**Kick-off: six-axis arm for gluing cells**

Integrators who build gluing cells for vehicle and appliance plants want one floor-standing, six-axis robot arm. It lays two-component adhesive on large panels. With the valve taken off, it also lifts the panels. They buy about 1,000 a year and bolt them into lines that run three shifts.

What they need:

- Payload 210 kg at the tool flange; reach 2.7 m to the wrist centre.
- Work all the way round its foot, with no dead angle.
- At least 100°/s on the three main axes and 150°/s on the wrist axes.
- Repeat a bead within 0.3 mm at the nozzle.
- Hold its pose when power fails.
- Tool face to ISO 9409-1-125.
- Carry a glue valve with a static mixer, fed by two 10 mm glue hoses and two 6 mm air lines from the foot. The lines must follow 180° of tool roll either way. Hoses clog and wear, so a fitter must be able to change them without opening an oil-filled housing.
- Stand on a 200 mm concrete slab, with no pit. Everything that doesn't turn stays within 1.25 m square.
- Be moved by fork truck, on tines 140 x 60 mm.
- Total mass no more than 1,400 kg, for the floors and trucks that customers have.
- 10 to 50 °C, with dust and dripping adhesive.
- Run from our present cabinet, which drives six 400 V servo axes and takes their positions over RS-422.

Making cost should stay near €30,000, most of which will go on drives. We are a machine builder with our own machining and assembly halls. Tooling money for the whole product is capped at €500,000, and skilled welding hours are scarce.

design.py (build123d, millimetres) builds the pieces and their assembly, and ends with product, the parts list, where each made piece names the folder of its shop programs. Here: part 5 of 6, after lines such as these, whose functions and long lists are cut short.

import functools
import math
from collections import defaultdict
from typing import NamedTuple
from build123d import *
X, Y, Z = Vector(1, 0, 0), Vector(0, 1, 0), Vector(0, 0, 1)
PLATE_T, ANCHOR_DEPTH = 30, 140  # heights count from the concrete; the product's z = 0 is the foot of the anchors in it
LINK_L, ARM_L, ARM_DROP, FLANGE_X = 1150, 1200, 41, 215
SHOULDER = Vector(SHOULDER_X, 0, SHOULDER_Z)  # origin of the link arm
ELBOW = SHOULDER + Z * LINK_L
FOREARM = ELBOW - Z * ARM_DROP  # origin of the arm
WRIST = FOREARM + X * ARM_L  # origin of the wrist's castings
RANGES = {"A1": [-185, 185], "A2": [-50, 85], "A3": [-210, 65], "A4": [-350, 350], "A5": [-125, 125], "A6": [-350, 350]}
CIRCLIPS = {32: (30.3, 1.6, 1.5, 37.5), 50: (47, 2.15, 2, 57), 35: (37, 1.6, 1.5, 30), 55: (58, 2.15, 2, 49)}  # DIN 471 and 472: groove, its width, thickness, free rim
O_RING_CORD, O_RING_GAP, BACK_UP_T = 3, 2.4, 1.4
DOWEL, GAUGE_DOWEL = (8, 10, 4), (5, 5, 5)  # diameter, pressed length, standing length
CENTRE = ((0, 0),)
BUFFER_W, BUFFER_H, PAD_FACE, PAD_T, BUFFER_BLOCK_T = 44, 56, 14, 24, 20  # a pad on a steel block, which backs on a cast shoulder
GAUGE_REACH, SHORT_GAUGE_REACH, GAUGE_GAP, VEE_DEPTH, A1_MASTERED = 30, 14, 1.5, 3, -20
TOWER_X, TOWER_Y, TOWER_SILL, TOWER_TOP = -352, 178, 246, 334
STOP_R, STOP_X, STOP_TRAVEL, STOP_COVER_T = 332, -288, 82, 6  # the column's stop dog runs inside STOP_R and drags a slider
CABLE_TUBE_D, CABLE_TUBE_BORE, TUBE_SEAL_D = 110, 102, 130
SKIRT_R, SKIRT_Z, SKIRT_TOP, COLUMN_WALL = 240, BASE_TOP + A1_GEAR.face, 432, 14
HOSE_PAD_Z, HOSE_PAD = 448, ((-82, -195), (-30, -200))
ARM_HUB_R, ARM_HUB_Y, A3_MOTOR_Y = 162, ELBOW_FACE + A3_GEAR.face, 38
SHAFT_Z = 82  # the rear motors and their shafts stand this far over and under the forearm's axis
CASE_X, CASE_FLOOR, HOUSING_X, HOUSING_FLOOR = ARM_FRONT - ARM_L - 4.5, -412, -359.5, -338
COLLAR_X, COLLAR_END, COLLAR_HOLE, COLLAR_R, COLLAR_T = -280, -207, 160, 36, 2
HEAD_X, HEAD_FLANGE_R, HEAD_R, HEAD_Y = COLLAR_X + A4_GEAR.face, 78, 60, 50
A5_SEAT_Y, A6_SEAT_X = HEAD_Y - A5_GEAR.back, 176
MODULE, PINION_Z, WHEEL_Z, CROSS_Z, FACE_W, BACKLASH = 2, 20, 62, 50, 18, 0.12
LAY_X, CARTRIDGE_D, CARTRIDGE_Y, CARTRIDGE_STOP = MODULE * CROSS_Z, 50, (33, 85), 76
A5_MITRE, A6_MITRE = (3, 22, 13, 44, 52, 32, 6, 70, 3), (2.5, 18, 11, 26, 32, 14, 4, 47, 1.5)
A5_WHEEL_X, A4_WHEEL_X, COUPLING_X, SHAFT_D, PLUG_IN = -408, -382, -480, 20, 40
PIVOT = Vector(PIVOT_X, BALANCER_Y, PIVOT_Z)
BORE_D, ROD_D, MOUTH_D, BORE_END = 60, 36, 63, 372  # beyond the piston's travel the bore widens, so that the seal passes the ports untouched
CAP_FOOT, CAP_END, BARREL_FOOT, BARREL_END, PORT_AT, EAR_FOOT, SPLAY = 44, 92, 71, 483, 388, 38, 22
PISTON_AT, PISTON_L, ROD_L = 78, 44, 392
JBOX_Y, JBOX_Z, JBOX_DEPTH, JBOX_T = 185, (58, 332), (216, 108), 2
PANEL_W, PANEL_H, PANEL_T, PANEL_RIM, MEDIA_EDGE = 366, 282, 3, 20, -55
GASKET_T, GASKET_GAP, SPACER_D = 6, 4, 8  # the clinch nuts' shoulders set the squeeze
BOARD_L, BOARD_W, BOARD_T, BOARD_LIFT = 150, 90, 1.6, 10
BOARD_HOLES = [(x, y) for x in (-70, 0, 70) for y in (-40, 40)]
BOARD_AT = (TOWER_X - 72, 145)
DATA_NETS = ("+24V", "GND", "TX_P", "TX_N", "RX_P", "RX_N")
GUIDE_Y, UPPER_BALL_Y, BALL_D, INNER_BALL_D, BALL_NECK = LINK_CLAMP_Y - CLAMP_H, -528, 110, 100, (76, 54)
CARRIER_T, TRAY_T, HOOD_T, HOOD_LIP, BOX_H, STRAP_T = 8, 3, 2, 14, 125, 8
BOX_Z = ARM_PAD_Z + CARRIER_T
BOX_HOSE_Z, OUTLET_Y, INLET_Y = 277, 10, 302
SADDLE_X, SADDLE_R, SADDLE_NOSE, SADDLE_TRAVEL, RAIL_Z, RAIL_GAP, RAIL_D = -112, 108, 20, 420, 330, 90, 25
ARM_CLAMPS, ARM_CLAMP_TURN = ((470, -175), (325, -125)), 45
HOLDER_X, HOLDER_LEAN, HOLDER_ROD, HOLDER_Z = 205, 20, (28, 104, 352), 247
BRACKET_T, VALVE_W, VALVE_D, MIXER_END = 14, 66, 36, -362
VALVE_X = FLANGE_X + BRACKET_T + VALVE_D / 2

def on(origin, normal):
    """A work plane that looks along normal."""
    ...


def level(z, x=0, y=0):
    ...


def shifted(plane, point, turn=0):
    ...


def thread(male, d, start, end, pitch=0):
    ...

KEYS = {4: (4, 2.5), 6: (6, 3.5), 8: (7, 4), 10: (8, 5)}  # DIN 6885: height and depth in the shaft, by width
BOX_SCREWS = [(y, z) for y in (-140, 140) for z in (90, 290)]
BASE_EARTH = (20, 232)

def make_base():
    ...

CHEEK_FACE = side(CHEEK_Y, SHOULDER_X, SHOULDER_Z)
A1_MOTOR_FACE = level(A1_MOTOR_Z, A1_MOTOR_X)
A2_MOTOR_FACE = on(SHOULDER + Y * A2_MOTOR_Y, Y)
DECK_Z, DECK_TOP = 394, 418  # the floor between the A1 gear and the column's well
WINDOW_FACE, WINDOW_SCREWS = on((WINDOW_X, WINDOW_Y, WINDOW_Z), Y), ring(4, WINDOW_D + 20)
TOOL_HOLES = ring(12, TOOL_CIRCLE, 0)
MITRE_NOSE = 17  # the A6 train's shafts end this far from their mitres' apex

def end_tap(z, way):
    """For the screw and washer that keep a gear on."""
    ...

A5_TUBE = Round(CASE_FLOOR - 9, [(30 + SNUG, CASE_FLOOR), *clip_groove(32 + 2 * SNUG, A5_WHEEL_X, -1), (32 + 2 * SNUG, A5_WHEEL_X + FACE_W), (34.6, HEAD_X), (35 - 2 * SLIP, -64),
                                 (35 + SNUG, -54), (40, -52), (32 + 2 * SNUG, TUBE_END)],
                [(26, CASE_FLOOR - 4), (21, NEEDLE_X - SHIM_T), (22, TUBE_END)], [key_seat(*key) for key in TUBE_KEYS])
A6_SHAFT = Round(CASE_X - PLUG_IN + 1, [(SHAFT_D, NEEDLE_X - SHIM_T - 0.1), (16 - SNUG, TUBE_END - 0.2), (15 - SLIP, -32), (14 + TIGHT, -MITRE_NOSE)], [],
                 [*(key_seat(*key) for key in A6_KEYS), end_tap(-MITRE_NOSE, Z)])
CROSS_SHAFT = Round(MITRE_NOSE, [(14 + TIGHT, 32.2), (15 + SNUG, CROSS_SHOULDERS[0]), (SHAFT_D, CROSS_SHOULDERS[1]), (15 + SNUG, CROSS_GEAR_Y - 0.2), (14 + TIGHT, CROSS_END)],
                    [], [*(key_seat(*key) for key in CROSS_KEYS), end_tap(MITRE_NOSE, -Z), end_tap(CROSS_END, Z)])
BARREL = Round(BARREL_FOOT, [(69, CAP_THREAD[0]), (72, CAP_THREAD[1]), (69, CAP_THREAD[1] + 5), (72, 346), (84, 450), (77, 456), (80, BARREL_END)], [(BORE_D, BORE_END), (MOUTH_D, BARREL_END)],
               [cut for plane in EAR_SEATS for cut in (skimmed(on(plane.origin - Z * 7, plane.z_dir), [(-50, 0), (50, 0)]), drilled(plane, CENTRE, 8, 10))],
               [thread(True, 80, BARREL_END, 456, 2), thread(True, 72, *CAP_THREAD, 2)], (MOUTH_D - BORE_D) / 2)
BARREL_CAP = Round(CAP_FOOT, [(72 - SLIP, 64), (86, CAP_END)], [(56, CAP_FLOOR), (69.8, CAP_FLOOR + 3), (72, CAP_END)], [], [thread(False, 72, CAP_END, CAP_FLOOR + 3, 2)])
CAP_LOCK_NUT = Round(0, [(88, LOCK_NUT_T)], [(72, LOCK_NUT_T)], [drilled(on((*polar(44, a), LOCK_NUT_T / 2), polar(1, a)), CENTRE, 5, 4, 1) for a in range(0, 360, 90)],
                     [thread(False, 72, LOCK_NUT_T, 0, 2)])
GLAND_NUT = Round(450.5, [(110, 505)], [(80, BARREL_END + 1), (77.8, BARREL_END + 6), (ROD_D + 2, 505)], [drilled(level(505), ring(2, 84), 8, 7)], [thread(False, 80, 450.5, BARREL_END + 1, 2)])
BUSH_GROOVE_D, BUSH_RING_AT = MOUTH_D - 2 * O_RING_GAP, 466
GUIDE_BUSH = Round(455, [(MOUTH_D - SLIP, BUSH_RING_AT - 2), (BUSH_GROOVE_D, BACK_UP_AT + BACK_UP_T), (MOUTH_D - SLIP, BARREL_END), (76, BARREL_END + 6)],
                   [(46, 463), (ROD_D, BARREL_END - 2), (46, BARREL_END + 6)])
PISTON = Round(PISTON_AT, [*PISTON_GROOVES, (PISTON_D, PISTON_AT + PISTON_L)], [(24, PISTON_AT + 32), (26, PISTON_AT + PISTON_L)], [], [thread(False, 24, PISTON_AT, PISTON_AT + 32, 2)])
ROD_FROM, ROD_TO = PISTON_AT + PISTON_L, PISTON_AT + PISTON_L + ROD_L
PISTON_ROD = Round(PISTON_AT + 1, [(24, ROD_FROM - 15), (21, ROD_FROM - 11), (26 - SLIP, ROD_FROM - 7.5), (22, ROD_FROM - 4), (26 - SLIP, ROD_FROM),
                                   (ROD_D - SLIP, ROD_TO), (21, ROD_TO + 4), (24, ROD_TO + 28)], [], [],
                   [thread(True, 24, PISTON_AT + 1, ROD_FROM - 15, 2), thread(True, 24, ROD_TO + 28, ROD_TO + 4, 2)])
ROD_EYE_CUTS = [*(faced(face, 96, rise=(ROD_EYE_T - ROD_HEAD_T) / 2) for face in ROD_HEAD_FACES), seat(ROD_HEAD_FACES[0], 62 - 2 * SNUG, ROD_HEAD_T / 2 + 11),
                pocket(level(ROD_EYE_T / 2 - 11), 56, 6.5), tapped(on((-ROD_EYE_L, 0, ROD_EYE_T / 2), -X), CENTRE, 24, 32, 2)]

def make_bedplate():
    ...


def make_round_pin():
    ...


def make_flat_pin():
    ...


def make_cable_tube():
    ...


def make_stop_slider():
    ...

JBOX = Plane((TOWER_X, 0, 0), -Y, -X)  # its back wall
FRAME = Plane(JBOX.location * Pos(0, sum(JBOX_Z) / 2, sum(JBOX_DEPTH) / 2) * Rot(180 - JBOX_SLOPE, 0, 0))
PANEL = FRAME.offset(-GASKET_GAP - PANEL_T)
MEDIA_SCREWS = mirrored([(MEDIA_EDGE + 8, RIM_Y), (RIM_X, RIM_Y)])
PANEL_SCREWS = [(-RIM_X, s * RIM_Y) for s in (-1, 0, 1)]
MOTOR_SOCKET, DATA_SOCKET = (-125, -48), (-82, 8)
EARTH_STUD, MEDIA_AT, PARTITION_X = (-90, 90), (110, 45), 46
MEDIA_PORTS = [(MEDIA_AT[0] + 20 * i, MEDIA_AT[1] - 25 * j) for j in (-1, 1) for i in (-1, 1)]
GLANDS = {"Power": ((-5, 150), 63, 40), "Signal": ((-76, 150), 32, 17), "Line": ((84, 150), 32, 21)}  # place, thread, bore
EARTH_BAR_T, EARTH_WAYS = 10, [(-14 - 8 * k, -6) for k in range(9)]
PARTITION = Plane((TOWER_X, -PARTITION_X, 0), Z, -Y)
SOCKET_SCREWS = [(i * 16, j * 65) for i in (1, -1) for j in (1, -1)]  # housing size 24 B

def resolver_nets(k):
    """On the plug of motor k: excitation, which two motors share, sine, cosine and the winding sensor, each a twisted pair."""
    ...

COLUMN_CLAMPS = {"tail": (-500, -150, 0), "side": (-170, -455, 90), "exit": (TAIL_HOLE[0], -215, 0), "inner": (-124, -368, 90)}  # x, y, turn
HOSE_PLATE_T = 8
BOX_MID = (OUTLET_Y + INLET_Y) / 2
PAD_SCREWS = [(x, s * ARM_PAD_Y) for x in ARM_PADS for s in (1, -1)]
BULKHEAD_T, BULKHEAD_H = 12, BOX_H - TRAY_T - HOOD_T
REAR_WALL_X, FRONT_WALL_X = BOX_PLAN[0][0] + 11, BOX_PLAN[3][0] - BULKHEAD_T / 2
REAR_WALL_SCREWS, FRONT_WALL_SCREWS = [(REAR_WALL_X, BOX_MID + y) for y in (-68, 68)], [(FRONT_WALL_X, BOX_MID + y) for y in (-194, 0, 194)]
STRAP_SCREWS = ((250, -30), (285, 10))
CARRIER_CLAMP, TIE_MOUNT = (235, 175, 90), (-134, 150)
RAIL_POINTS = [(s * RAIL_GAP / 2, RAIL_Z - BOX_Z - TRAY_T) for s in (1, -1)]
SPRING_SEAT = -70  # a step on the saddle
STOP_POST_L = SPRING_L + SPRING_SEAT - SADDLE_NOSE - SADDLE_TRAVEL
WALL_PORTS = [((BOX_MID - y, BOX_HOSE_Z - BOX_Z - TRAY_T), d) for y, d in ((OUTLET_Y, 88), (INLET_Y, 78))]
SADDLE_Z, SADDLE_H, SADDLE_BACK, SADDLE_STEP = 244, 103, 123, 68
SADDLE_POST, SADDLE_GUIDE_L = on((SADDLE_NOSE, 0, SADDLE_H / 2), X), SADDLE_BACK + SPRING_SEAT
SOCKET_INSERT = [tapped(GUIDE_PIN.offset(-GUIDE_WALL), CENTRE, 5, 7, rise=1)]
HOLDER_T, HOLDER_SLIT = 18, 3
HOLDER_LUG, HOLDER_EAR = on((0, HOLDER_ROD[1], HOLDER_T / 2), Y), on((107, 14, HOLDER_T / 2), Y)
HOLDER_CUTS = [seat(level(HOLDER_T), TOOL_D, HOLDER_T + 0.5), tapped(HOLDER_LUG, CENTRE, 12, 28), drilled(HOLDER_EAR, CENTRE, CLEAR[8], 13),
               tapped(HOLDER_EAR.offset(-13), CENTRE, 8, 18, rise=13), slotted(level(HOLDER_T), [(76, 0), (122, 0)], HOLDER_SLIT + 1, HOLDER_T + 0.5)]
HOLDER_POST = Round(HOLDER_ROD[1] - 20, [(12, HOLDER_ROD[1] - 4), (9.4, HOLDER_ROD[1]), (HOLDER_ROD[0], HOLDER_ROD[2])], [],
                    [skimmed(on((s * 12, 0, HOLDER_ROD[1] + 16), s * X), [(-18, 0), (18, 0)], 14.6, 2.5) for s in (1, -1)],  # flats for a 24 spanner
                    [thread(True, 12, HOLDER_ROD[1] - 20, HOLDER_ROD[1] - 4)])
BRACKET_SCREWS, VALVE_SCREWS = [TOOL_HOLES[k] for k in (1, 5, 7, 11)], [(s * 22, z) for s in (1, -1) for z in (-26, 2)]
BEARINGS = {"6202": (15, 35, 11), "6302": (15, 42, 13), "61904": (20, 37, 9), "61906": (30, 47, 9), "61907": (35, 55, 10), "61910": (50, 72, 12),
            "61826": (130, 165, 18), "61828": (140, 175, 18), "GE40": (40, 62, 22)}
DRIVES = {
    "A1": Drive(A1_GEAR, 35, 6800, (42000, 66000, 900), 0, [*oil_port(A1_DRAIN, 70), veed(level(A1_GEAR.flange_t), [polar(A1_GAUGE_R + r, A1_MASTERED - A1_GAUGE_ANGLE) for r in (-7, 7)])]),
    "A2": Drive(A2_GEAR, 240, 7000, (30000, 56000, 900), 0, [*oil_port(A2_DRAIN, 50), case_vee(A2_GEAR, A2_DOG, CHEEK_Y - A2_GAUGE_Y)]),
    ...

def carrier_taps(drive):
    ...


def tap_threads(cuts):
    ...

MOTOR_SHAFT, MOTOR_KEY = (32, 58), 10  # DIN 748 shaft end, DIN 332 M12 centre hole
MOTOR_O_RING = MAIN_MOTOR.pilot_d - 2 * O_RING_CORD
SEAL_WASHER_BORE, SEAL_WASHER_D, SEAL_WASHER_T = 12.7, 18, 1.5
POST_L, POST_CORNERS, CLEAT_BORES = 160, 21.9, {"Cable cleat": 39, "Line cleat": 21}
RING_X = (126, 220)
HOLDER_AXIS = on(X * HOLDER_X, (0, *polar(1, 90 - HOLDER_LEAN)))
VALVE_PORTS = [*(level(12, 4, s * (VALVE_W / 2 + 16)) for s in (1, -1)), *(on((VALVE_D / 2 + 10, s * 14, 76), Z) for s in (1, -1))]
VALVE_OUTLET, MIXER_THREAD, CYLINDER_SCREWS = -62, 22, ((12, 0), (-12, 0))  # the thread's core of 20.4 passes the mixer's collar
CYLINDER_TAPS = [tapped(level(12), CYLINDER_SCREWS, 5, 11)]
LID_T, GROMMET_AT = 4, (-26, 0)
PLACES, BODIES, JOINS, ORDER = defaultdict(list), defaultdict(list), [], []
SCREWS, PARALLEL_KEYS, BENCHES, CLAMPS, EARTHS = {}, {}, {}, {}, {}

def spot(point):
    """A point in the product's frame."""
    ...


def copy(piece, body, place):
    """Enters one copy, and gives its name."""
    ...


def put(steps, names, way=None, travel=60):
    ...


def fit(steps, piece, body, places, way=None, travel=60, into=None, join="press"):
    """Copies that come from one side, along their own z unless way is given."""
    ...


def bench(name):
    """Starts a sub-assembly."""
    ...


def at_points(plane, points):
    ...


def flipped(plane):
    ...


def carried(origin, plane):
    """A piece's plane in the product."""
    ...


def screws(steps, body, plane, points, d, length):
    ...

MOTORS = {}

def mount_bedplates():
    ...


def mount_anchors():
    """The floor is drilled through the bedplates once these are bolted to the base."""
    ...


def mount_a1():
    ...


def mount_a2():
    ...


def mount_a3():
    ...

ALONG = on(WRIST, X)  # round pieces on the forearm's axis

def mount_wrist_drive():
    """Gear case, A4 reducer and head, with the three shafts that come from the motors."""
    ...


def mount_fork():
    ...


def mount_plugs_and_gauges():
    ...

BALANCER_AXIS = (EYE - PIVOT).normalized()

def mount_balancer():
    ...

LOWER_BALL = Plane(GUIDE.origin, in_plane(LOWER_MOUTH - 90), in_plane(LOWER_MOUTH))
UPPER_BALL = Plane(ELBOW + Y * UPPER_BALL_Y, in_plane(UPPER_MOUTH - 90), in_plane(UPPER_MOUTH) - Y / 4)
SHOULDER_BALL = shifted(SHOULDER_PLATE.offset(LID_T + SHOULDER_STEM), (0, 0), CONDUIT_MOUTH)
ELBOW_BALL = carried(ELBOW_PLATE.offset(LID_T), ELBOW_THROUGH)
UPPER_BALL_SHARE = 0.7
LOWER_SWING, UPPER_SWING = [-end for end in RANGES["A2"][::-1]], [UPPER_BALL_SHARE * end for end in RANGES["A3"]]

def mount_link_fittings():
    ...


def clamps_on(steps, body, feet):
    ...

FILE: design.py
def mount_hose_plate():
    plate, top = bench("hose plate"), level(HOSE_PAD_Z + HOSE_PLATE_T)
    fit(plate, "Hose plate", "column", level(HOSE_PAD_Z))
    clamps_on(plate, "column", {name: (shifted(top, (x, y), turn), name in ("tail", "side")) for name, (x, y, turn) in COLUMN_CLAMPS.items()})
    put(ORDER, ["@hose plate"], -Y, 200)
    screws(ORDER, "column", top, HOSE_PAD, 12, 25)


BOARD = Plane((BOARD_AT[0], JBOX_Y - BOARD_LIFT, BOARD_AT[1]), Z, -Y)
PANEL_OUT = flipped(PANEL)


def outside_panel(point):
    return shifted(PANEL_OUT, (point[0], -point[1]))


EARTH_BAR = shifted(JBOX.offset(JBOX_T), BASE_EARTH)


def mount_connector_box():
    frame = bench("box frame")
    fit(frame, "Box frame", "base", FRAME, into="Connector box-1", join="weld")  # TIG, all round
    fit(frame, "Clinch nut", "base", [flipped(seat) for seat in at_points(FRAME, PANEL_SCREWS + MEDIA_SCREWS)], travel=15, into="Box frame-1")
    box = bench("connector box")
    fit(box, "Connector box", "base", JBOX)
    fit(box, "Standoff", "base", at_points(BOARD.offset(-BOARD_LIFT), BOARD_HOLES), Y, 20, "Connector box-1")
    fit(box, "Box partition", "base", PARTITION, -X, 240, "Connector box-1", "weld")
    put(box, ["@box frame"], -X, 240)
    JOINS.append(["Box partition-1", "Box frame-1", "weld"])
    fit(box, "Panel gasket", "base", FRAME.offset(-GASKET_T), -FRAME.z_dir, 20, "Box frame-1", "glue")
    for name, (at, size, _) in GLANDS.items():
        fit(box, f"{name} gland", "base", flipped(shifted(JBOX, at)), travel=20)
        fit(box, f"Lock nut M{size}", "base", shifted(JBOX.offset(JBOX_T), at), travel=20)
    put(ORDER, ["@connector box"], -X)
    screws(ORDER, "base", JBOX.offset(JBOX_T), BOX_SCREWS, 8, 12)
    fit(ORDER, "Earth bar", "base", EARTH_BAR, travel=200)
    screws(ORDER, "base", EARTH_BAR.offset(EARTH_BAR_T), CENTRE, 8, 25)
    for piece, places in (("Resolver board", [BOARD]), ("Board screw", at_points(BOARD.offset(BOARD_T), BOARD_HOLES))):
        ORDER.append({"put": [copy(piece, "base", place) for place in places], "path": [(0, -30, 0), (0, 0, 30), (-260, 0, 0)]})
    panel = bench("connector panel")
    fit(panel, "Connector panel", "base", PANEL)
    fit(panel, "Motor socket", "base", outside_panel(MOTOR_SOCKET))
    screws(panel, "base", shifted(PANEL.offset(PANEL_T), MOTOR_SOCKET), SOCKET_SCREWS, 4, 10)
    for piece, nut, points in (("Data socket", "Socket nut", [DATA_SOCKET]), ("Earth bolt", "Earth nut", [EARTH_STUD])):
        fit(panel, piece, "base", [outside_panel(p) for p in points])
        fit(panel, nut, "base", at_points(PANEL.offset(PANEL_T), points))
    put(ORDER, ["@connector panel"], PANEL_OUT.z_dir, 40)
    screws(ORDER, "base", PANEL_OUT, PANEL_SCREWS, 5, 10)
    media = bench("media plate")
    fit(media, "Media plate", "base", PANEL.offset(-PANEL_T))
    fit(media, "Bulkhead union", "base", [outside_panel(p).offset(PANEL_T) for p in MEDIA_PORTS])
    fit(media, "Union nut", "base", at_points(PANEL, MEDIA_PORTS))
    put(ORDER, ["@media plate"], PANEL_OUT.z_dir, 40)
    screws(ORDER, "base", PANEL_OUT.offset(PANEL_T), MEDIA_SCREWS, 5, 12)


BOX_FLOOR = carried(FOREARM, level(BOX_Z))
FRONT_BULKHEAD = Plane(FOREARM + Vector(FRONT_WALL_X + BULKHEAD_T / 2, BOX_MID, BOX_Z + TRAY_T), -Y, -X)
REAR_BULKHEAD = on(FOREARM + Vector(REAR_WALL_X - BULKHEAD_T / 2, BOX_MID, BOX_Z + TRAY_T), X)
OUTLET, INLET = [flipped(shifted(FRONT_BULKHEAD, point)) for point, _ in WALL_PORTS]
RAILS = at_points(REAR_BULKHEAD.offset(BULKHEAD_T - 7.5), RAIL_POINTS)
SPRINGS = [on(FOREARM + Vector(SADDLE_X + SPRING_SEAT, BOX_MID + y, RAIL_Z), X) for y, _ in RAIL_POINTS]
WINDOW = carried(FOREARM, WINDOW_FACE)


def mount_retractor():
    under = flipped(BOX_FLOOR)
    below = lambda points: [(x, -y) for x, y in points]
    fit(ORDER, "Window cover", "arm", WINDOW)
    fit(ORDER, "Cable grommet", "arm", shifted(WINDOW, GROMMET_AT), travel=30)
    fit(ORDER, "Button screw", "arm", at_points(WINDOW.offset(LID_T), WINDOW_SCREWS), travel=30)
    box = bench("retractor")
    fit(box, "Box tray", "arm", BOX_FLOOR)
    fit(box, "Box carrier", "arm", BOX_FLOOR.offset(-CARRIER_T), -Z)
    fit(box, "Rear bulkhead", "arm", REAR_BULKHEAD, Z)
    screws(box, "arm", under.offset(CARRIER_T), below(REAR_WALL_SCREWS), 6, 20)
    fit(box, "Saddle rail", "arm", RAILS)
    fit(box, "Rail buffer", "arm", at_points(REAR_BULKHEAD.offset(BULKHEAD_T), RAIL_POINTS), travel=760)
    JOINS.extend([f"Rail buffer-{k}", f"Saddle rail-{k}", "press"] for k in (1, 2))
    saddle = FOREARM + Vector(SADDLE_X, BOX_MID, SADDLE_Z)
    fit(box, "Hose saddle", "saddle", Pos(saddle), X, 680)
    fit(box, "Stop post", "saddle", carried(saddle, SADDLE_POST), travel=560)
    fit(box, "Return spring", "arm", SPRINGS, travel=620)
    fit(box, "Front bulkhead", "arm", FRONT_BULKHEAD, X)
    screws(box, "arm", under, below(FRONT_WALL_SCREWS), 6, 16)
    for piece, plane in (("Outlet ring", OUTLET), ("Inlet gland", INLET)):
        fit(box, piece, "arm", plane, travel=100, into="Front bulkhead-1", join="snap")
    fit(box, "Clamp strap", "arm", BOX_FLOOR.offset(-CARRIER_T - STRAP_T), -Z)
    strap = under.offset(CARRIER_T + STRAP_T)
    screws(box, "arm", strap, below(STRAP_SCREWS), 8, 16)
    clamps_on(box, "arm", {name: (shifted(strap, point, ARM_CLAMP_TURN), name == "arm hose") for name, point in zip(("arm hose", "arm conduit"), below(ARM_CLAMPS))})
    x, y, turn = CARRIER_CLAMP
    clamps_on(box, "arm", {"carrier": (shifted(under.offset(CARRIER_T), (x, -y), turn), False)})
    tie_mount = shifted(under.offset(CARRIER_T), *below([TIE_MOUNT]))
    fit(box, "Tie mount", "arm", tie_mount, travel=20)
    fit(box, "Button screw", "arm", tie_mount.offset(5), travel=30)
    put(ORDER, ["@retractor"], Z, 200)
    screws(ORDER, "arm", BOX_FLOOR.offset(TRAY_T), PAD_SCREWS, 10, 30)


VALVE = carried(WRIST, level(0, VALVE_X))


def mount_tool():
    holder = shifted(ALONG.offset(HOLDER_X - HOLDER_T / 2), (0, 0), -HOLDER_LEAN)
    fit(ORDER, "Holder ring", "flange", holder, into="Tool flange-1", join="clamp")
    screws(ORDER, "flange", carried(holder, HOLDER_EAR), CENTRE, 8, 25)
    fit(ORDER, "Holder rod", "flange", carried(WRIST, HOLDER_AXIS))
    fit(ORDER, "Hose ring", "flange", Pos(WRIST), HOLDER_AXIS.z_dir, 200, "Holder rod-1", "clamp")
    fit(ORDER, "Tool dowel", "flange", at_points(ALONG.offset(FLANGE_X - 10), TOOL_HOLES[:1]), into="Tool flange-1")
    bracket = bench("valve bracket")
    fit(bracket, "Valve bracket", "flange", ALONG.offset(FLANGE_X))
    fit(bracket, "Centring ring", "flange", ALONG.offset(FLANGE_X), -X, 20, "Valve bracket-1")
    put(ORDER, ["@valve bracket"], X)
    screws(ORDER, "flange", ALONG.offset(FLANGE_X + BRACKET_T - 8), BRACKET_SCREWS, 10, 20)
    valve = bench("valve")
    fit(valve, "Glue valve", "flange", VALVE)
    fit(valve, "Valve cylinder", "flange", VALVE)
    screws(valve, "flange", VALVE.offset(84), CYLINDER_SCREWS, 5, 80)
    put(ORDER, ["@valve"], X)
    screws(ORDER, "flange", ALONG.offset(VALVE_X + VALVE_D / 2), VALVE_SCREWS, 6, 45)
    fit(ORDER, "Mixer", "flange", VALVE, -Z)
    fit(ORDER, "Mixer nut", "flange", VALVE, -Z, 340)


def mount_hood():
    top = BOX_FLOOR.offset(BOX_H)
    fit(ORDER, "Box hood", "arm", flipped(top), Z, 140)
    fit(ORDER, "Button screw", "arm", at_points(top, REAR_WALL_SCREWS + FRONT_WALL_SCREWS), travel=30)


for mount in (mount_bedplates, mount_a1, mount_anchors, mount_hose_plate, mount_a2, mount_a3, mount_wrist_drive, mount_fork, mount_plugs_and_gauges, mount_balancer,
              mount_link_fittings, mount_retractor, mount_tool, mount_connector_box, mount_hood):
    mount()

# ================================================================ wiring
# The cabinet is left out; its cables end at the connector box.
#   Six 400 V servo amplifiers, fused in the cabinet (16 A, 40 A peak for A1 to A3; 8 A, 20 A peak for A4 to A6): motor socket, cores U, V and W of each motor's power cable.
#   Earth: from the motor socket's leading PE contact and from the panel's stud to a bar on the base. The link arm's lead and the six PE cores each have a terminal
#   there; the cores earth column, arm and wrist through the leading third contact of the motors' M23 inserts (1, 2, PE, 4, 5, 6).
#   24 V brake supply, 2 A a brake for A1 to A3 and 1.2 A for A4 to A6: the same socket and cables. The cabinet's stop circuit cuts amplifiers and brakes, which then close.
#   24 V, 0.6 A and RS-422: data socket, data lead, resolver board; on the board 12 V, 5 V and 3.3 V.
#   Resolvers and winding sensors: the board's J1 to J6, one cable of screened twisted pairs to each motor.
#   Screens: clamped all round in the box's two EMC glands and in the motors' M23 shells.
#   Glue valve: resin, hardener and two air lines, from the four unions on the media plate.
#   The power cables' jackets end in the box, just past their gland. Their cores, the leads and the lines lie in loops, which let the wired panel come 150 off the box.
def hold(by, point, along, kind="by"):
    return {**({kind: by} if by else {}), "at": spot(point), "along": tuple(Vector(along).normalized())}


def gripped(by, plane):
    return hold(by, plane.origin, plane.z_dir)


def in_gland(name):
    return gripped(f"{name} gland-1", flipped(shifted(JBOX, GLANDS[name][0])).offset(4)) | {"after": "@connector box"}


def end(piece, by, plane, **more):
    return {"on": piece, "by": by, "at": spot(plane.origin), "out": tuple(plane.z_dir), **more}


def lug(stud, plane, size, out):
    # Screw head and nut are drawn seated, without the lug's thickness under them
    return {"on": stud, "by": f"ring M{size}", "at": spot(plane.origin), "out": tuple(out), "row": tuple(plane.z_dir)}


def run(*via, origin=Vector(), **more):
    return {"via": [spot(origin + Vector(step)) if isinstance(step, tuple) else step for step in via], **more}


CABLE_CONDUIT, HOSE_CONDUIT = "conduit 41", "conduit 52"
POWER_CORES = (("U", "black"), ("V", "brown"), ("PE", "green-yellow"), ("BRAKE", "red"), ("BRAKE RETURN", "blue"), ("W", "grey"))
SIGNAL_COLOURS = ("white", "brown", "green", "yellow", "grey", "pink", "blue", "red")
EARTH_WIRE = "4 mm2 green-yellow flex"
PLUG_EXITS = {"A1": {"exit": (0, 0, -1)}, "A3": {"exit": (1, 0, 0)}}


def earth_terminals(ways):
    """ways: the number of each wire's terminal on the bar."""
    mouths = {pin: shifted(EARTH_BAR.offset(EARTH_BAR_T / 2), EARTH_WAYS[k]).origin for pin, k in ways.items()}
    return end("Earth bar-1", "ferrule", on(sum(mouths.values(), Vector()) / len(ways), -Z), pins={pin: spot(point) for pin, point in mouths.items()})


def cable_set():
    insert = shifted(PANEL.offset(14), MOTOR_SOCKET)
    ends = {**{name: end("Motor socket-1", "spring", shifted(insert, (0, v)), row=tuple(PANEL.y_dir), pitch=3.2) for name, v in (("main poles", -26), ("wrist poles", 22))},
            "link earth": lug(*EARTHS["link arm"], 8, X),
            "jackets": hold("strip", shifted(JBOX.offset(30), GLANDS["Power"][0]).origin, -X), "bar": earth_terminals({str(k + 1): k for k in range(7)})}
    cables, wires = [], [["PE", "bar.7", "link earth.1", EARTH_WIRE]]
    for k, axis in enumerate(sorted(MOTORS), 1):
        (stator, _), (power, resolver) = MOTORS[axis]
        section, across, amps, module = (4, 13, 16, "main poles") if k < 4 else (1.5, 10, 8, "wrist poles")
        ends |= {f"m{k}": end(stator, "M23 6", power, fitted_in_place=True, **PLUG_EXITS.get(axis, {})), f"r{k}": end(stator, "M23 12", resolver, fitted_in_place=True, **PLUG_EXITS.get(axis, {})),
                 f"j{k}": {"board": "Resolver board-1", "ref": f"J{k}", "keyed": "by its axis's label and its length"}}
        cores, poles = [], iter(range(5 * k - 5, 5 * k))
        for pin, (core, colour) in enumerate(POWER_CORES, 1):
            size, load = (1, 2 if k < 4 else 1.2) if "BRAKE" in core else (section, amps * (core != "PE"))
            net, terminal = ("PE", f"bar.{k}") if core == "PE" else (f"{axis} {core}", f"{module}.{next(poles) % 15 + 1}")
            cores.append([net, f"{k}{pin}", str(pin), f"{colour} {size} mm2", load])
            wires.append([net, terminal, f"jackets.{k}{pin}", f"{size} mm2 {colour} flex 600 V", load])
        cables += [{"kind": f"6x{section} screened robot cable", "d": across, "from": "jackets", "to": f"m{k}", "cores": cores},
                   {"kind": "8x0.14 screened robot cable, twisted pairs", "from": f"j{k}", "to": f"r{k}",
                    "cores": [[net, str(pin), str(pin), colour, 0.05] for pin, (net, colour) in enumerate(zip(resolver_nets(k), SIGNAL_COLOURS), 1)]}]
    for name in ("m6", "r6"):  # plugged through the hand hole
        ends[name]["after"] = "@wrist drive"
    holds = {"fan": hold(None, (-405, 80, 150), (1, -0.2, 0)), "power": in_gland("Power"), "signal": in_gland("Signal"), "base": hold(None, (-210, 70, 130), (1, 0.5, -0.2)),
             "well": gripped(*CLAMPS["well", "Cable cleat"]),
             "shoulder": hold("Conduit ball-1", SHOULDER_BALL.origin, SHOULDER_BALL.x_dir), "elbow": gripped("Elbow ball-1", ELBOW_BALL),
             "rear": hold("Tie mount-1", FOREARM + Vector(TIE_MOUNT[0], TIE_MOUNT[1] - 19, 196), X, "tie"),
             **{name: gripped(*CLAMPS[name]) for name in ("exit", "inner", "arm conduit", "carrier")}}
    runs = [
        run("main poles", 400, (-410, 120, 265), (-390, 65, 300), (-425, -10, 280), (-450, -15, 195), "jackets", cover="ties"),
        run("wrist poles", 380, (-460, 110, 235), (-445, 70, 280), (-455, 25, 255), (-465, 5, 185), "jackets", cover="ties"),
        run("bar", 170, (-395, 25, 205), (-425, 15, 180), "jackets"), run("jackets", 34, "power"),
        *(run(f"j{k}", length, "fan") for k, length in enumerate((130, 120, 112, 112, 116, 124), 1)), run("fan", 58, "signal"),
        run("power", 157, "base", cover="ties"), run("signal", 150, "base", cover="ties"),
        # half a turn round A1 in the base, then up the tube
        run("base", 1120, (-80, 130, 100), (60, 120, 85), (115, 30, 95), (70, -25, 150), (22, -10, 230), (12, -15, 440), (10, 20, 560), "well", cover="braid"),
        run("well", 230, "m1"), run("well", 180, "r1"),
        *(run("well", 582, (-95, y, 660), (-75, y + 15, 760), (20, y + 80, 790), name) for name, y in (("m2", 140), ("r2", 128))),
        run("well", 620, (-130, 142, 585), (-230, 135, 575), (-310, 70, 570), (-335, -40, 540), (-335, -140, 518), "exit", cover="braid"),
        run("exit", 310, (-290, -328, 504), "inner", cover=CABLE_CONDUIT),
        run("inner", 574, (60, -385, 505), (250, -362, 575), "shoulder", cover=CABLE_CONDUIT),
        run("shoulder", 1210, (20, -315, 130), (0, -300, 600), (0, -290, 960), "elbow", origin=SHOULDER, cover="braid"),
        run("elbow", 210, (-22, -318, -50), (4, -285, -25), "link earth", origin=ELBOW),
        run("elbow", 610, (40, -400, 170), (190, -280, 190), "arm conduit", origin=FOREARM, cover="spiral"),
        run("arm conduit", 490, (410, -20, 175), (420, 100, 175), (340, 170, 174), "carrier", origin=FOREARM, cover=CABLE_CONDUIT),
        run("carrier", 245, "m3"), run("carrier", 285, "r3"), run("carrier", 385, (40, 150, 185), "rear", origin=FOREARM, cover="braid"),
        *(run("rear", length, (-210, 135, 170), (-225, 115, z), name, origin=FOREARM) for name, z, length in (("m4", 95, 285), ("r4", 120, 240), ("m5", -60, 455), ("r5", -30, 405))),
        *(run("carrier", 595, (150, 190, 110), (220, 220, z + 10), (380, 200, z), (414, 126, z), name, origin=FOREARM) for name, z in (("m6", 7), ("r6", 15))),
    ]
    return {"name": "Cable set", "after": "@wrist drive", "ends": ends, "holds": holds, "runs": runs, "cables": cables, "wires": wires}


def box_leads():
    data = {"name": "Data lead", "after": "Board screw-1",
            "ends": {"j7": {"board": "Resolver board-1", "ref": "J7"}, "x31": end("Data socket-1", "solder", shifted(PANEL.offset(12), DATA_SOCKET), pitch=2.5)},
            "runs": [run("j7", 340, (-440, 60, 80), (-500, 0, 100), (-480, 50, 165), "x31")],
            "cables": [{"kind": "6x0.25 screened cable", "from": "j7", "to": "x31",
                        "cores": [[net, str(pin), str(pin), colour, 0.6 if pin < 3 else 0.05] for pin, (net, colour) in enumerate(zip(DATA_NETS, SIGNAL_COLOURS), 1)]}]}
    inside = PANEL.offset(PANEL_T)
    leads = (("Socket", end("Motor socket-1", "ferrule", shifted(PANEL.offset(14), (MOTOR_SOCKET[0] + 12, MOTOR_SOCKET[1] + 50))), [(-470, 70, 215), (-470, 30, 150), (-420, 45, 170)]),
             ("Panel", lug("Earth bolt-1", shifted(inside, EARTH_STUD), 6, inside.x_dir), [(-510, 0, 85), (-450, 20, 95), (-410, 55, 180)]))
    earths = [{"name": f"{name} earth lead", "after": "Board screw-1", "ends": {"panel": far, "bar": earth_terminals({"1": way})},
               "runs": [run("panel", 350, *via, "bar")], "wires": [["PE", "panel.1", "bar.1", EARTH_WIRE]]} for way, (name, far, via) in enumerate(leads, 7)]
    return [data, *earths]


def dress_pack():
    lines = {"resin": 10, "hardener": 10, "open": 6, "shut": 6}
    ends = {}
    for k, (name, port, inlet) in enumerate(zip(lines, MEDIA_PORTS, VALVE_PORTS), 1):
        ends |= {f"{name} in": end(f"Bulkhead union-{k}", "fitting", shifted(PANEL.offset(20 - PANEL_T), port)),
                 name: end("Glue valve-1" if k < 3 else "Valve cylinder-1", "fitting", carried(VALVE, inlet))}
    holds = {"base": in_gland("Line"), "well": gripped(*CLAMPS["well", "Line cleat"]),
             "lower ball": gripped("Hose ball-1", LOWER_BALL.offset(46)), "upper ball": gripped("Hose ball-2", UPPER_BALL.offset(46)),
             "inlet": gripped("Inlet gland-1", INLET.offset(-18)),
             "wrist": hold("Hose ring-1", WRIST + Vector(RING_X[1] - 14, 0, HOLDER_Z), X), **{name: gripped(*CLAMPS[name]) for name in ("tail", "side", "arm hose")}}
    runs = [
        *(run(f"{name} in", 340, (-450, -150, 205), (-440, -100, 240), (-440, -70, 180), "base") for name in lines),
        run("base", 1100, (-220, -110, 125), (-80, -165, 90), (30, -140, 80), (20, -60, 100), (-22, -5, 170), (-26, 8, 240), (-10, 25, 430), (5, 60, 505), "well", cover="braid"),
        run("well", 695, (-130, 140, 520), (-260, 115, 515), (-370, 30, 540), (-470, 0, 540), (-530, -60, 515), "tail", cover="orange sleeve"),
        run("tail", 526, (-477, -311, 515), (-340, -435, 515), "side", cover="orange " + HOSE_CONDUIT),
        run("side", 548, (50, -460, 515), (230, -462, 580), "lower ball", cover="orange " + HOSE_CONDUIT),
        run("lower ball", 1262, (0, GUIDE_Y, 200), (0, GUIDE_Y, 900), "upper ball", origin=SHOULDER, cover="braid"),
        run("upper ball", 662, (110, -500, 130), (290, -350, 160), "arm hose", origin=FOREARM, cover=HOSE_CONDUIT),
        run("arm hose", 780, (565, -55, 165), (615, 90, 160), (605, 235, 185), (530, 302, 266), "inlet", origin=FOREARM, cover=HOSE_CONDUIT),
        run("inlet", 2490, *((x, y, BOX_HOSE_Z) for x, y in ((SADDLE_X, INLET_Y), (-215, 259), (-258, BOX_MID), (-215, 53), (SADDLE_X, OUTLET_Y), (430, OUTLET_Y))), "wrist",
            origin=FOREARM, cover="conduit 48"),
        *(run("wrist", 290 if d > 6 else 225, name) for name, d in lines.items()),
    ]
    hoses = [{"kind": "PTFE pressure hose" if d > 6 else "PU hose 6x4", "d": d, "from": f"{name} in", "to": name} for name, d in lines.items()]
    return {"name": "Dress pack", "after": "Mixer nut-1", "ends": ends, "holds": holds, "runs": runs, "cables": hoses}


HARNESSES = [cable_set(), *box_leads(), dress_pack()]


# ================================================================ pieces, joints and drives
ORANGE, GREY, BLACK, BLACK_PLASTIC = "#f28a0a paint", "#3a3a3c paint", "#141414 paint", "#262628 plastic"
IRON, ALLOY, BAR, SHEET, SPUN_SHEET = "ductile iron", "aluminium A356", "aluminium 6061-T6", "aluminium 5052-H32", "aluminium 3003-H14"
S235, S355, C45, TOUGH, GEAR_STEEL = "mild steel S235", "structural steel S355", "steel C45", "alloy steel 42CrMo4", "case-hardening steel 16MnCr5"
MADE = {
    (IRON, GREY): ["Base"],
    (IRON, ORANGE): ["Column", "Link arm", "Wrist head", "Wrist fork"],
    (ALLOY, ORANGE): ["Arm", "Side cover"],
    (BAR, ORANGE): ["Gear case", "A4 housing"],
    (BAR, GREY): ["Front bulkhead", "Guide tube"],
    (BAR, "aluminium"): ["Rear bulkhead", "Holder ring", "Valve bracket", "Centring ring", "Gauge block"],
    (SHEET, ORANGE): ["Box tray", "Box carrier", "Shoulder cover", "Elbow cover", "Window cover"],
    (SHEET, GREY): ["Box hood"],
    (SPUN_SHEET, BLACK): ["Collar"],
    ("steel DC01", GREY): ["Connector box", "Box frame", "Connector panel", "Box partition", "Media plate", "Cable pan"],
    (S235, GREY): ["Stop cover", "Stop track", "Gauge bracket"],
    (S235, BLACK): ["Clamp strap"],
    (S235, "white paint"): ["Notch plate", "Gauge plate"],
    (S355, GREY): ["Bedplate", "Hose plate", "Barrel", "Barrel cap", "Cap lock nut", "Rear eye", "Manifold", "Gland nut"],
    (S355, "chrome"): ["Cable tube"],
    (S355, "steel"): ["Gear spigot", "Neck sleeve", "Connecting shaft", "Shaft stub", "Gear spacer"],
    (C45, "blackened steel"): ["Round pin", "Flat pin", "Rod eye"],
    (C45, "steel"): ["Coupling", "Eye bush", "Bearing cartridge", "Tool flange"],
    (C45, "zinc steel"): ["Holder rod"],
    (C45, "chrome"): ["Piston rod"],
    (TOUGH, ORANGE): ["Stop dog"],
    (TOUGH, "blackened steel"): ["Stop slider"],
    (TOUGH, "steel"): ["A5 tube", "A6 shaft", "Cross shaft", "Pivot pin", "Eye pin"],
    (GEAR_STEEL, "steel"): ["A4 pinion", "A5 pinion", "A4 wheel", "A5 wheel", "Cross gear"],
    ("cast iron", "steel"): ["Piston"],
    ("phosphor bronze", "bronze"): ["Guide bush"],
    ("stainless steel 304", "stainless steel"): ["Saddle rail"],
    ("spring steel", "steel"): ["Return spring"],
    ("acetal (POM)", BLACK_PLASTIC): ["Hose saddle"],
    ("foam", "black rubber"): ["Panel gasket"],
    ("FR4", "green plastic"): ["Resolver board"],
}
PIECES = {name: {"folder": name.lower().replace(" ", "_"), "material": material, "finish": finish} for (material, finish), names in MADE.items() for name in names}
for name, threads in (("Barrel", BARREL.threads), ("Barrel cap", BARREL_CAP.threads), ("Gland nut", GLAND_NUT.threads), ("Piston", PISTON.threads), ("Piston rod", PISTON_ROD.threads),
                      ("Cap lock nut", CAP_LOCK_NUT.threads), ("Rod eye", tap_threads(ROD_EYE_CUTS)), ("Holder rod", HOLDER_POST.threads), ("Holder ring", tap_threads(HOLDER_CUTS))):
    PIECES[name]["threads"] = threads


def bought(piece, name, finish="steel", material="steel", **more):
    PIECES[piece] = {"bought": name, "finish": finish, "material": material, **more}


# Screws are of grade 10.9. They, the set screws, barrel cap, piston, rod eye and holder rod go in with threadlocker, and the faces that close an oil room
# without an O-ring (gear case, carriers, wrist covers) get flange sealant. Neither is drawn
for name, (d, length) in SCREWS.items():
    PIECES[name] = {"bought": f"ISO4762 M{d}x{length}", "finish": "blackened steel"}
for name, standard in (("Base bolt", "ISO4017 M24x65"), ("Anchor nut", "ISO4032 M16"), ("Button screw", "ISO7380 M6x12"), ("Set screw", "ISO4026 M6x6")):
    PIECES[name] = {"bought": standard, "finish": "blackened steel"}
for name, standard in (("Tool dowel", "ISO2338 10x20"), ("Gauge dowel", "ISO2338 5x10"), ("Stop dowel", "ISO2338 12x24"),
                       ("Standoff", "STANDOFF M3x10"), ("Board screw", "ISO7045 M3x6"), ("Earth bolt", "ISO4017 M6x20"), ("Earth nut", "ISO4032 M6")):
    PIECES[name] = {"bought": standard}
for name, (d, shank, head) in (("Dowel", DOWEL), ("Gauge diamond pin", GAUGE_DOWEL)):
    bought(name, f"diamond locating pin, hardened, shank {d} p6 x {shank}, head {d} e7 x {head}")
for name, (width, length) in PARALLEL_KEYS.items():
    bought(name, f"parallel key DIN 6885 A {width}x{KEYS[width][0]}x{length}")
for name, size in BEARINGS.items():
    for kind in ("inner", "outer"):
        bought(f"Bearing {name} {kind}", f"{'maintenance-free PTFE-lined spherical plain' if name == 'GE40' else 'deep-groove ball'} bearing {name}, " + " x ".join(map(str, size)))
for axis, drive in DRIVES.items():
    unit = f"{axis} cycloidal reducer with main bearings and output seal, ratio {drive.ratio}, {drive.rated} N m"
    bought(f"{axis} reducer case", unit, ORANGE, grams=drive.grams[0], threads=tap_threads(drive.case_taps))
    bought(f"{axis} reducer carrier", unit, grams=drive.grams[1], threads=tap_threads(carrier_taps(drive)))
    bought(f"{axis} input {'gear' if axis < 'A4' else 'shaft'}", unit, grams=drive.grams[2])
PIECES["A6 input shaft"]["threads"] = tap_threads([end_tap(MITRE_NOSE, -Z)])
bought("A1 centre gear", PIECES["A1 input gear"]["bought"], grams=5900)
bought("A5 reducer cover", PIECES["A5 input shaft"]["bought"], ORANGE, "aluminium")
# The amplifiers weaken the field above 3,000 rpm. The axes' top speeds are short-time peaks of a move, not continuous ratings.
MAIN_SERVO = "servo motor 400 V 5.4 kW at 3000 rpm, 30 N m and 16 A at standstill, 5000 rpm at most with field weakening, oil-tight shaft seal, with resolver and 24 V brake of 52 N m and at most 2 A"
WRIST_SERVO = "servo motor 400 V 2.6 kW, 11 N m, 8 A, 4500 rpm at most, keyed hollow shaft, with 24 V brake and resolver"
for kind, unit, masses in (("Main", MAIN_SERVO, (17000, 7500, 2600, 300)), ("Wrist", WRIST_SERVO, (8000, 2600, 1000, 300))):
    for part, finish, grams in zip(("stator", "rotor", "brake", "resolver"), (GREY, "steel", "blackened steel", "copper"), masses):
        bought(f"{kind} motor {part}", unit, finish, grams=grams)
PIECES["A6 motor stator"] = PIECES["Wrist motor stator"]
PIECES["Main motor rotor"]["threads"] = [thread(False, 12, -MOTOR_SHAFT[1], 28 - MOTOR_SHAFT[1])]
O_RINGS = sorted({drive.gear.body_d - 5 for drive in DRIVES.values()} | {MOUTH_D - 5, MOTOR_O_RING})
LIP_SEALS = {"Seal 110": (CABLE_TUBE_D, TUBE_SEAL_D, 12), "Seal 50": (50, 62, 7), "Seal 35": (35, 50, 7), "Seal 20": (SHAFT_D, 30, 7), "Trunnion seal": (CARTRIDGE_D, 72, 5)}
for bore in O_RINGS:
    bought(f"O-ring {bore}", f"ORING {bore}x{O_RING_CORD}", "black rubber", "rubber FKM")
bought("Tube seal", f"ORING {CABLE_TUBE_D}x3.55", "black rubber", "rubber FKM")
bought("Piston seal", "hydraulic piston seal ISO 7425-1, 60 x 49 x 4.2, polyurethane slide ring on an NBR energiser, 400 bar", "black rubber", "rubber PUR")
bought("Guide band", "piston guide strip 9.5 x 1.5, bronze-filled PTFE, cut from the roll", "bronze", "PTFE", flexible=True)
bought("Back-up ring", f"back-up ring, PTFE, scarf cut, {BUSH_GROOVE_D:g} x {MOUTH_D} x {BACK_UP_T}", "white plastic", "PTFE", flexible=True)
bought("Rod O-ring", "ORING 22x2.5", "black rubber", "rubber NBR")
bought("Rod seal", "hydraulic U-cup rod seal 36 x 46 x 8, 400 bar", "black rubber", "rubber PUR")
bought("Rod wiper", "rod wiper 36 x 46 x 8", "black rubber", "rubber NBR")
bought("Tube wiper", "press-in wiper for swivelling shafts, 110 x 130 x 9/12", "black rubber", "rubber NBR")
for name, size in LIP_SEALS.items():
    bought(name, "lip seal FKM " + " x ".join(map(str, size)), "black rubber", "rubber FKM")
for name, size in (("Large", A5_MITRE), ("Small", A6_MITRE)):
    bought(f"{name} mitre gear", f"Zerol mitre bevel gear, case-hardened and ground to ISO grade 6, module {size[0]}, {size[1]} teeth, bore {size[5]} with keyway")
# The anchors' host is the concrete floor, which isn't drawn
bought("Anchor", "resin anchor rod M16 x 210", "blackened steel", hosted=True, threads=[thread(True, 16, 58, 0)])
bought("Needle bearing", "drawn-cup needle roller bearing HK 1612, 16 x 22 x 12")
bought("Thrust bearing", "needle thrust bearing AXK 1528 with two washers AS 1528, 15 x 28 x 4")
for size, (groove, _, thickness, _) in CIRCLIPS.items():
    bought("Circlip" if size == 55 else f"Circlip {size}", f"circlip DIN {472 if groove > size else 471}, {size} x {thickness}", "blackened steel", "spring steel", flexible=True)
bought("Wave washer", "wave spring washer for a 37 bearing seat, 31 x 36.5 x 0.4, 3.5 high when free", "blackened steel", "spring steel", flexible=True)
bought("Sealing ring 20", "shaft sealing ring G 20 x 26 x 4", "black rubber", "rubber NBR")
bought("Tube bush", "push-in cable guide bush 102, polyamide", BLACK_PLASTIC, "PA6")
bought("Clinch nut", f"closed-end clinch nut M5 with a spacing shoulder of {GASKET_GAP}", "zinc steel", threads=[thread(False, 5, GASKET_GAP, -5)])
bought("Earth bar", "earth terminal bar, nine screw terminals to 10 mm2, M8 fixing hole", "brass", "brass")
for name, (_, size, _) in GLANDS.items():
    kind = "gland with a split insert for four hoses" if name == "Line" else "EMC cable gland with a split insert and screen springs for six cables" + " and an earth lead" * (name == "Power")
    bought(f"{name} gland", f"{kind}, M{size}x1.5, IP68", "nickel", "brass", threads=[thread(True, size, 0, -10, 1.5)])
    bought(f"Lock nut M{size}", f"toothed lock nut M{size}x1.5", "nickel", "brass", threads=[thread(False, size, 0, 5, 1.5)])
bought("Rail buffer", "buffer sleeve 24 x 32, 90 Shore", "black rubber", "rubber NBR")
bought("Anchor washer", "anchor washer 17 x 38 x 6", "blackened steel")
bought("Base washer", "conical spring washer for M24, 25 x 48 x 6", "blackened steel")
bought("Pin washer", "washer ISO 7094 M12, 13.5 x 44 x 4")
bought("Seal washer", f"bonded seal washer for M12, steel with an FKM lip, {SEAL_WASHER_BORE} x {SEAL_WASHER_D} x {SEAL_WASHER_T}", "zinc steel")
bought("Eye cap", "rubber-clad sealing cap 68 x 8", GREY, grams=40)
bought("Bore cap", "rubber-clad sealing cap 52 x 9", GREY, grams=30)
bought("A6 bore cap", "rubber-clad sealing cap 38 x 7", GREY, grams=15)
bought("Thrust washer", "shim ring DIN 988, 16 x 22 x 1")
bought("Shim", "shim ring DIN 988, 15 x 21 x 1")
bought("Gear washer", "washer ISO 7094 M5, 5.5 x 18 x 2")
bought("Oil plug", "screw plug DIN 908 M16x1.5 with bonded seal", "zinc steel", threads=[thread(True, 16, 0, -10, 1.5)])
bought("Small oil plug", "screw plug DIN 908 M10x1 with bonded seal", "zinc steel", threads=[thread(True, 10, 0, -8, 1)])
bought("Pressure gauge", "pressure gauge 400 bar with filling valve, M16x1.5 with bonded seal", GREY, threads=[thread(True, 16, 0, -10, 1.5)])
bought("Bursting disc", "bursting-disc plug 350 bar, M16x1.5 with bonded seal", "zinc steel", threads=[thread(True, 16, 0, -10, 1.5)])
for name, reach in (("Zeroing cartridge", GAUGE_REACH), ("Short zeroing cartridge", SHORT_GAUGE_REACH)):
    bought(name, f"zeroing gauge cartridge M8, reach {reach}, sprung pin with 6 mm of travel, with cap", "zinc steel", threads=[thread(True, 8, 0, -(reach // 2))])
bought("Accumulator", "diaphragm accumulator 0.98 l, 350 bar, nitrogen at 135 bar, M20x1.5 with bonded seal", GREY, grams=3800, threads=[thread(True, 20, 0, -12, 1.5)])
# The stops hold against the drives' peak torque; the buffers are renewed after a collision at speed.
STOP_BUFFER = f"stop buffer {BUFFER_W} x {BUFFER_H}, solid polyurethane bonded to a steel block"
bought("Stop buffer", STOP_BUFFER, ORANGE, "rubber PUR")
bought("Buffer block", STOP_BUFFER, ORANGE)
bought("Dog buffer", "stop buffer 44 x 15 with M10 stud, polyurethane on a steel disc", ORANGE, grams=70, threads=[thread(True, 10, 0, -14)])
for name, length, stud in (("Hexagon post", POST_L, 16), ("Stop post", STOP_POST_L, 24)):
    bought(name, f"hexagon spacer M12 x {length:g}, stud {stud}", "zinc steel", threads=[thread(True, 12, 0, -stud)])
for name, bore in CLEAT_BORES.items():
    bought(name, f"hinged cable cleat {bore} with post clamp", BLACK_PLASTIC, "PA6")
HOSE_JOINT, CONDUIT_JOINT = "ball joint 70 with guide sleeve and M5 insert", "ball conduit clamp 55, swivelling on a stem with M8 insert"
for name, kind, grams in (("Hose clamp", "hinged hose clamp 70", 190), ("Conduit clamp", "hinged conduit clamp 55", 150), ("Tube clamp", "hinged tube clamp 75", 190),
                          ("Lower ball socket", HOSE_JOINT, 330), ("Upper ball socket", HOSE_JOINT, 450), ("Hose ball", HOSE_JOINT, 150),
                          ("Hose ring", "ball-joint hose holder 65 with rod clamp", 620), ("Outlet ring", "hose trumpet 70, snap-in", 140), ("Inlet gland", "reducing conduit gland 70 to 65, ribbed to lock in both corrugations, snap-in", 80)):
    bought(name, kind + ", polyamide", BLACK_PLASTIC, "PA6", grams=grams)
for name in ("Lower ball socket", "Upper ball socket"):
    PIECES[name]["threads"] = tap_threads(SOCKET_INSERT)
bought("Conduit ball", CONDUIT_JOINT, BLACK_PLASTIC, "PA6")
bought("Ball stem", CONDUIT_JOINT, "blackened steel", threads=[thread(False, 8, 0, 11)])
bought("Elbow ball", "ball cable clamp on a stem with M8 insert", BLACK_PLASTIC, "PA6", threads=[thread(False, 8, 0, 11)])
bought("Tie mount", "screw-on cable tie mount", BLACK_PLASTIC, "PA6")
bought("Cable grommet", "split cable grommet 40", "black rubber", "rubber NBR")
bought("Glue valve", "two-component dispensing valve, air operated, 100 bar", "stainless steel", "stainless steel 316", grams=900, threads=[thread(True, MIXER_THREAD, VALVE_OUTLET, -44, 1.5), *tap_threads(CYLINDER_TAPS)])
bought("Valve cylinder", PIECES["Glue valve"]["bought"], "#27498f paint", "aluminium", grams=450)
bought("Mixer", "static mixer 15 x 300 with nozzle", "#a04a4a plastic", "PP")
bought("Mixer nut", f"mixer retaining nut M{MIXER_THREAD}x1.5", "stainless steel", "stainless steel 316", threads=[thread(False, MIXER_THREAD, VALVE_OUTLET + 16, VALVE_OUTLET - 4, 1.5)])
bought("Motor socket", "heavy-duty modular bulkhead socket, size 24 B, 30 poles and a leading PE contact, 690 V, power contacts 40 A", "light grey paint", "aluminium", grams=380, threads=[thread(False, 4, (*p, 0), (*p, 7)) for p in SOCKET_SCREWS])
bought("Data socket", "M23 panel socket, 8 poles", "nickel", "brass", grams=60, threads=[thread(True, 20, 0, -12, 1.5)])
bought("Socket nut", "lock nut M20x1.5", "nickel", "brass", threads=[thread(False, 20, 0, 4, 1.5)])
bought("Bulkhead union", "bulkhead union M16x1.5", "stainless steel", "stainless steel 316", threads=[thread(True, 16, 0, -20, 1.5)])
bought("Union nut", "lock nut M16x1.5", "stainless steel", "stainless steel 316", threads=[thread(False, 16, 0, 6, 1.5)])


def hinge(name, parent, child, at, axis, travel=None, **more):
    return {"name": name, "type": "hinge", "on": parent, "moves": child, "at": spot(at), "axis": tuple(axis), **({"range": travel} if travel else {}), **more}


def slide(*args, **more):
    return hinge(*args, **more) | {"type": "slide"}


# Nothing moves the retractor first: the wrist draws its hose out of the box as it turns. A5 has its whole range with the hose ring turned aside.
PAID_OUT = {"retractor": SADDLE_TRAVEL}

JOINTS = [
    hinge("A1", "base", "column", Z * SKIRT_Z, Z, RANGES["A1"]),
    hinge("A2", "column", "link arm", CHEEK_FACE.origin, Y, RANGES["A2"]),
    hinge("A3", "link arm", "arm", ELBOW + Y * ARM_HUB_Y, Y, RANGES["A3"]),
    hinge("A4", "arm", "head", WRIST + X * COLLAR_X, X, RANGES["A4"], after=PAID_OUT),
    hinge("A5", "head", "fork", WRIST, Y, RANGES["A5"], after={"retractor": 0.75 * SADDLE_TRAVEL, "A6": 90}),
    hinge("A6", "fork", "flange", WRIST + X * A6_SEAT_X, X, RANGES["A6"], after=PAID_OUT),
    hinge("A1 centre gear", "column", "A1 centre gear", Z * DECK_Z, Z),
    hinge("A1 rotor", "column", "A1 rotor", A1_MOTOR_FACE.origin, Z),
    hinge("A2 rotor", "column", "A2 rotor", A2_MOTOR_FACE.origin, Y),
    hinge("A3 rotor", "arm", "A3 rotor", ELBOW + Y * A3_MOTOR_Y, Y),
    hinge("A4 input", "arm", "A4 input", WRIST + X * COLLAR_X, X),
    hinge("A4 rotor", "arm", "A4 rotor", WRIST + Vector(CASE_FLOOR, 0, SHAFT_Z), X),
    hinge("A5 input", "head", "A5 input", WRIST + Y * A5_SEAT_Y, Y),
    hinge("A5 tube", "arm", "A5 tube", WRIST + X * CASE_FLOOR, X),
    hinge("A5 rotor", "arm", "A5 rotor", WRIST + Vector(CASE_FLOOR, 0, -SHAFT_Z), X),
    hinge("A6 input", "fork", "A6 input", WRIST + X * A6_SEAT_X, X),
    hinge("lay shaft", "fork", "lay shaft", WRIST + Vector(LAY_X, -HEAD_Y, 0), Y),
    hinge("cross shaft", "fork", "cross shaft", WRIST - Y * HEAD_Y, Y),
    hinge("A6 rotor", "arm", "A6 rotor", WRIST + X * CASE_X, X),
    hinge("balancer", "column", "cylinder", PIVOT, Y, [-17, 17]),
    # The accumulators hold the oil on the piston's rod side at 150 bar upright and 206 at full stroke; a quick stroke gives 255, or 295 at 55 C, and the disc
    slide("balancer rod", "cylinder", "rod", PIVOT + BALANCER_AXIS * BARREL_END, BALANCER_AXIS, [BARREL_FOOT - PISTON_AT, GUIDE_BUSH.start - ROD_FROM]),
    # Near each end of A1 the column's dog pushes this slider along to its end, so that A1 makes more than a full turn. It is listed as free
    slide("A1 stop", "base", "stop slider", (STOP_X, 0, TOWER_SILL), Y, [-STOP_TRAVEL, STOP_TRAVEL]),
    slide("retractor", "arm", "saddle", SPRINGS[0].origin, X, [0, SADDLE_TRAVEL]),
    hinge("upper ball", "link arm", "upper ball", UPPER_BALL.origin, Y, UPPER_SWING),
]
SPUR, A1_SPUR = WHEEL_Z / PINION_Z, 6


def couple(follows, drive, ratio, *between, **more):
    return {"follows": follows, "drive": drive, "ratio": ratio, "between": between, **more}


# The two mitre pairs at the wrist centre are differentials: the controller adds A4 to the A5 motor, and A4 and A5 to the A6 motor.
COUPLES = [
    couple("A1 centre gear", "A1", DRIVES["A1"].ratio, "A1 centre gear-1", "A1 reducer carrier-1", unit=True),
    couple("A1 rotor", "A1 centre gear", -A1_SPUR, "A1 input gear-1", "A1 centre gear-1", unit=True),
    *(couple(f"{axis} rotor", axis, sign * DRIVES[axis].ratio, f"{axis} input gear-1", f"{axis} reducer carrier-1", unit=True) for axis, sign in (("A2", 1), ("A3", -1))),
    *(couple(f"{axis} input", axis, -DRIVES[axis].ratio, f"{axis} input shaft-1", f"{axis} reducer carrier-1", unit=True) for axis in ("A4", "A6")),
    couple("A5 input", "A5", DRIVES["A5"].ratio, "A5 input shaft-1", "A5 reducer cover-1", unit=True),
    couple("A4 rotor", "A4 input", -SPUR, "A4 pinion-1", "A4 wheel-1"),
    couple("A5 tube", "A5 input", 1, "Large mitre gear-1", "Large mitre gear-2"),
    couple("A5 rotor", "A5 tube", -SPUR, "A5 pinion-1", "A5 wheel-1"),
    couple("lay shaft", "A6 input", 1, "Small mitre gear-4", "Small mitre gear-2"),
    couple("cross shaft", "lay shaft", -1, "Cross gear-1", "Cross gear-2"),
    couple("A6 rotor", "cross shaft", -1, "Small mitre gear-1", "Small mitre gear-3"),
    # The hose conduit drags the ball round by its stiffness alone, at no fixed ratio
    couple("upper ball", "A3", UPPER_BALL_SHARE, "Hose ball-2", CLAMPS["arm hose"][0], cable=True),
]
# joint: rated and peak torque (motor x ratio x 0.8, within the reducer's rating), speed
RATINGS = {"A1": (5000, 12500, 123), "A2": (5700, 14000, 115), "A3": (4900, 12000, 112), "A4": (1100, 2800, 179), "A5": (1080, 2700, 172), "A6": (850, 2100, 219)}
SHOW = [
    {"move": {"A1": -35, "A2": 28, "A3": 22, "A5": -50}, "seconds": 1.2},
    {"move": {"A1": 35, "A2": 28, "A3": 22, "A5": -50}, "seconds": 1.4, "steady": True},
    {"move": {"A1": 35, "A2": 46, "A3": -16, "A5": -30}, "seconds": 0.8},
    {"move": {"A1": -35, "A2": 46, "A3": -16, "A4": 35, "A5": -35, "A6": -30}, "seconds": 1.4, "steady": True},
    {"move": {"A1": 0, "A2": -25, "A3": 10, "A4": -60, "A5": 40, "A6": 90, "retractor": 40}, "seconds": 1.2},
    {"move": {"A1": 0, "A2": 0, "A3": 0, "A4": 0, "A5": 0, "A6": 0, "retractor": 0}, "seconds": 0.9},
]


def copies(piece, shape):
    return [Pos(0, 0, ANCHOR_DEPTH) * place * shape for place in PLACES[piece]]


if __name__ == "__main__":
    assembly = Compound(children=[
        *copies("Bedplate", make_bedplate()),  # Bedplate
        *copies("Round pin", make_round_pin()),  # Round pin
        *copies("Flat pin", make_flat_pin()),  # Flat pin
        *copies("Base", make_base()),  # Base
        *copies("Cable tube", make_cable_tube()),  # Cable tube
        *copies("Stop slider", make_stop_slider()),  # Stop slider
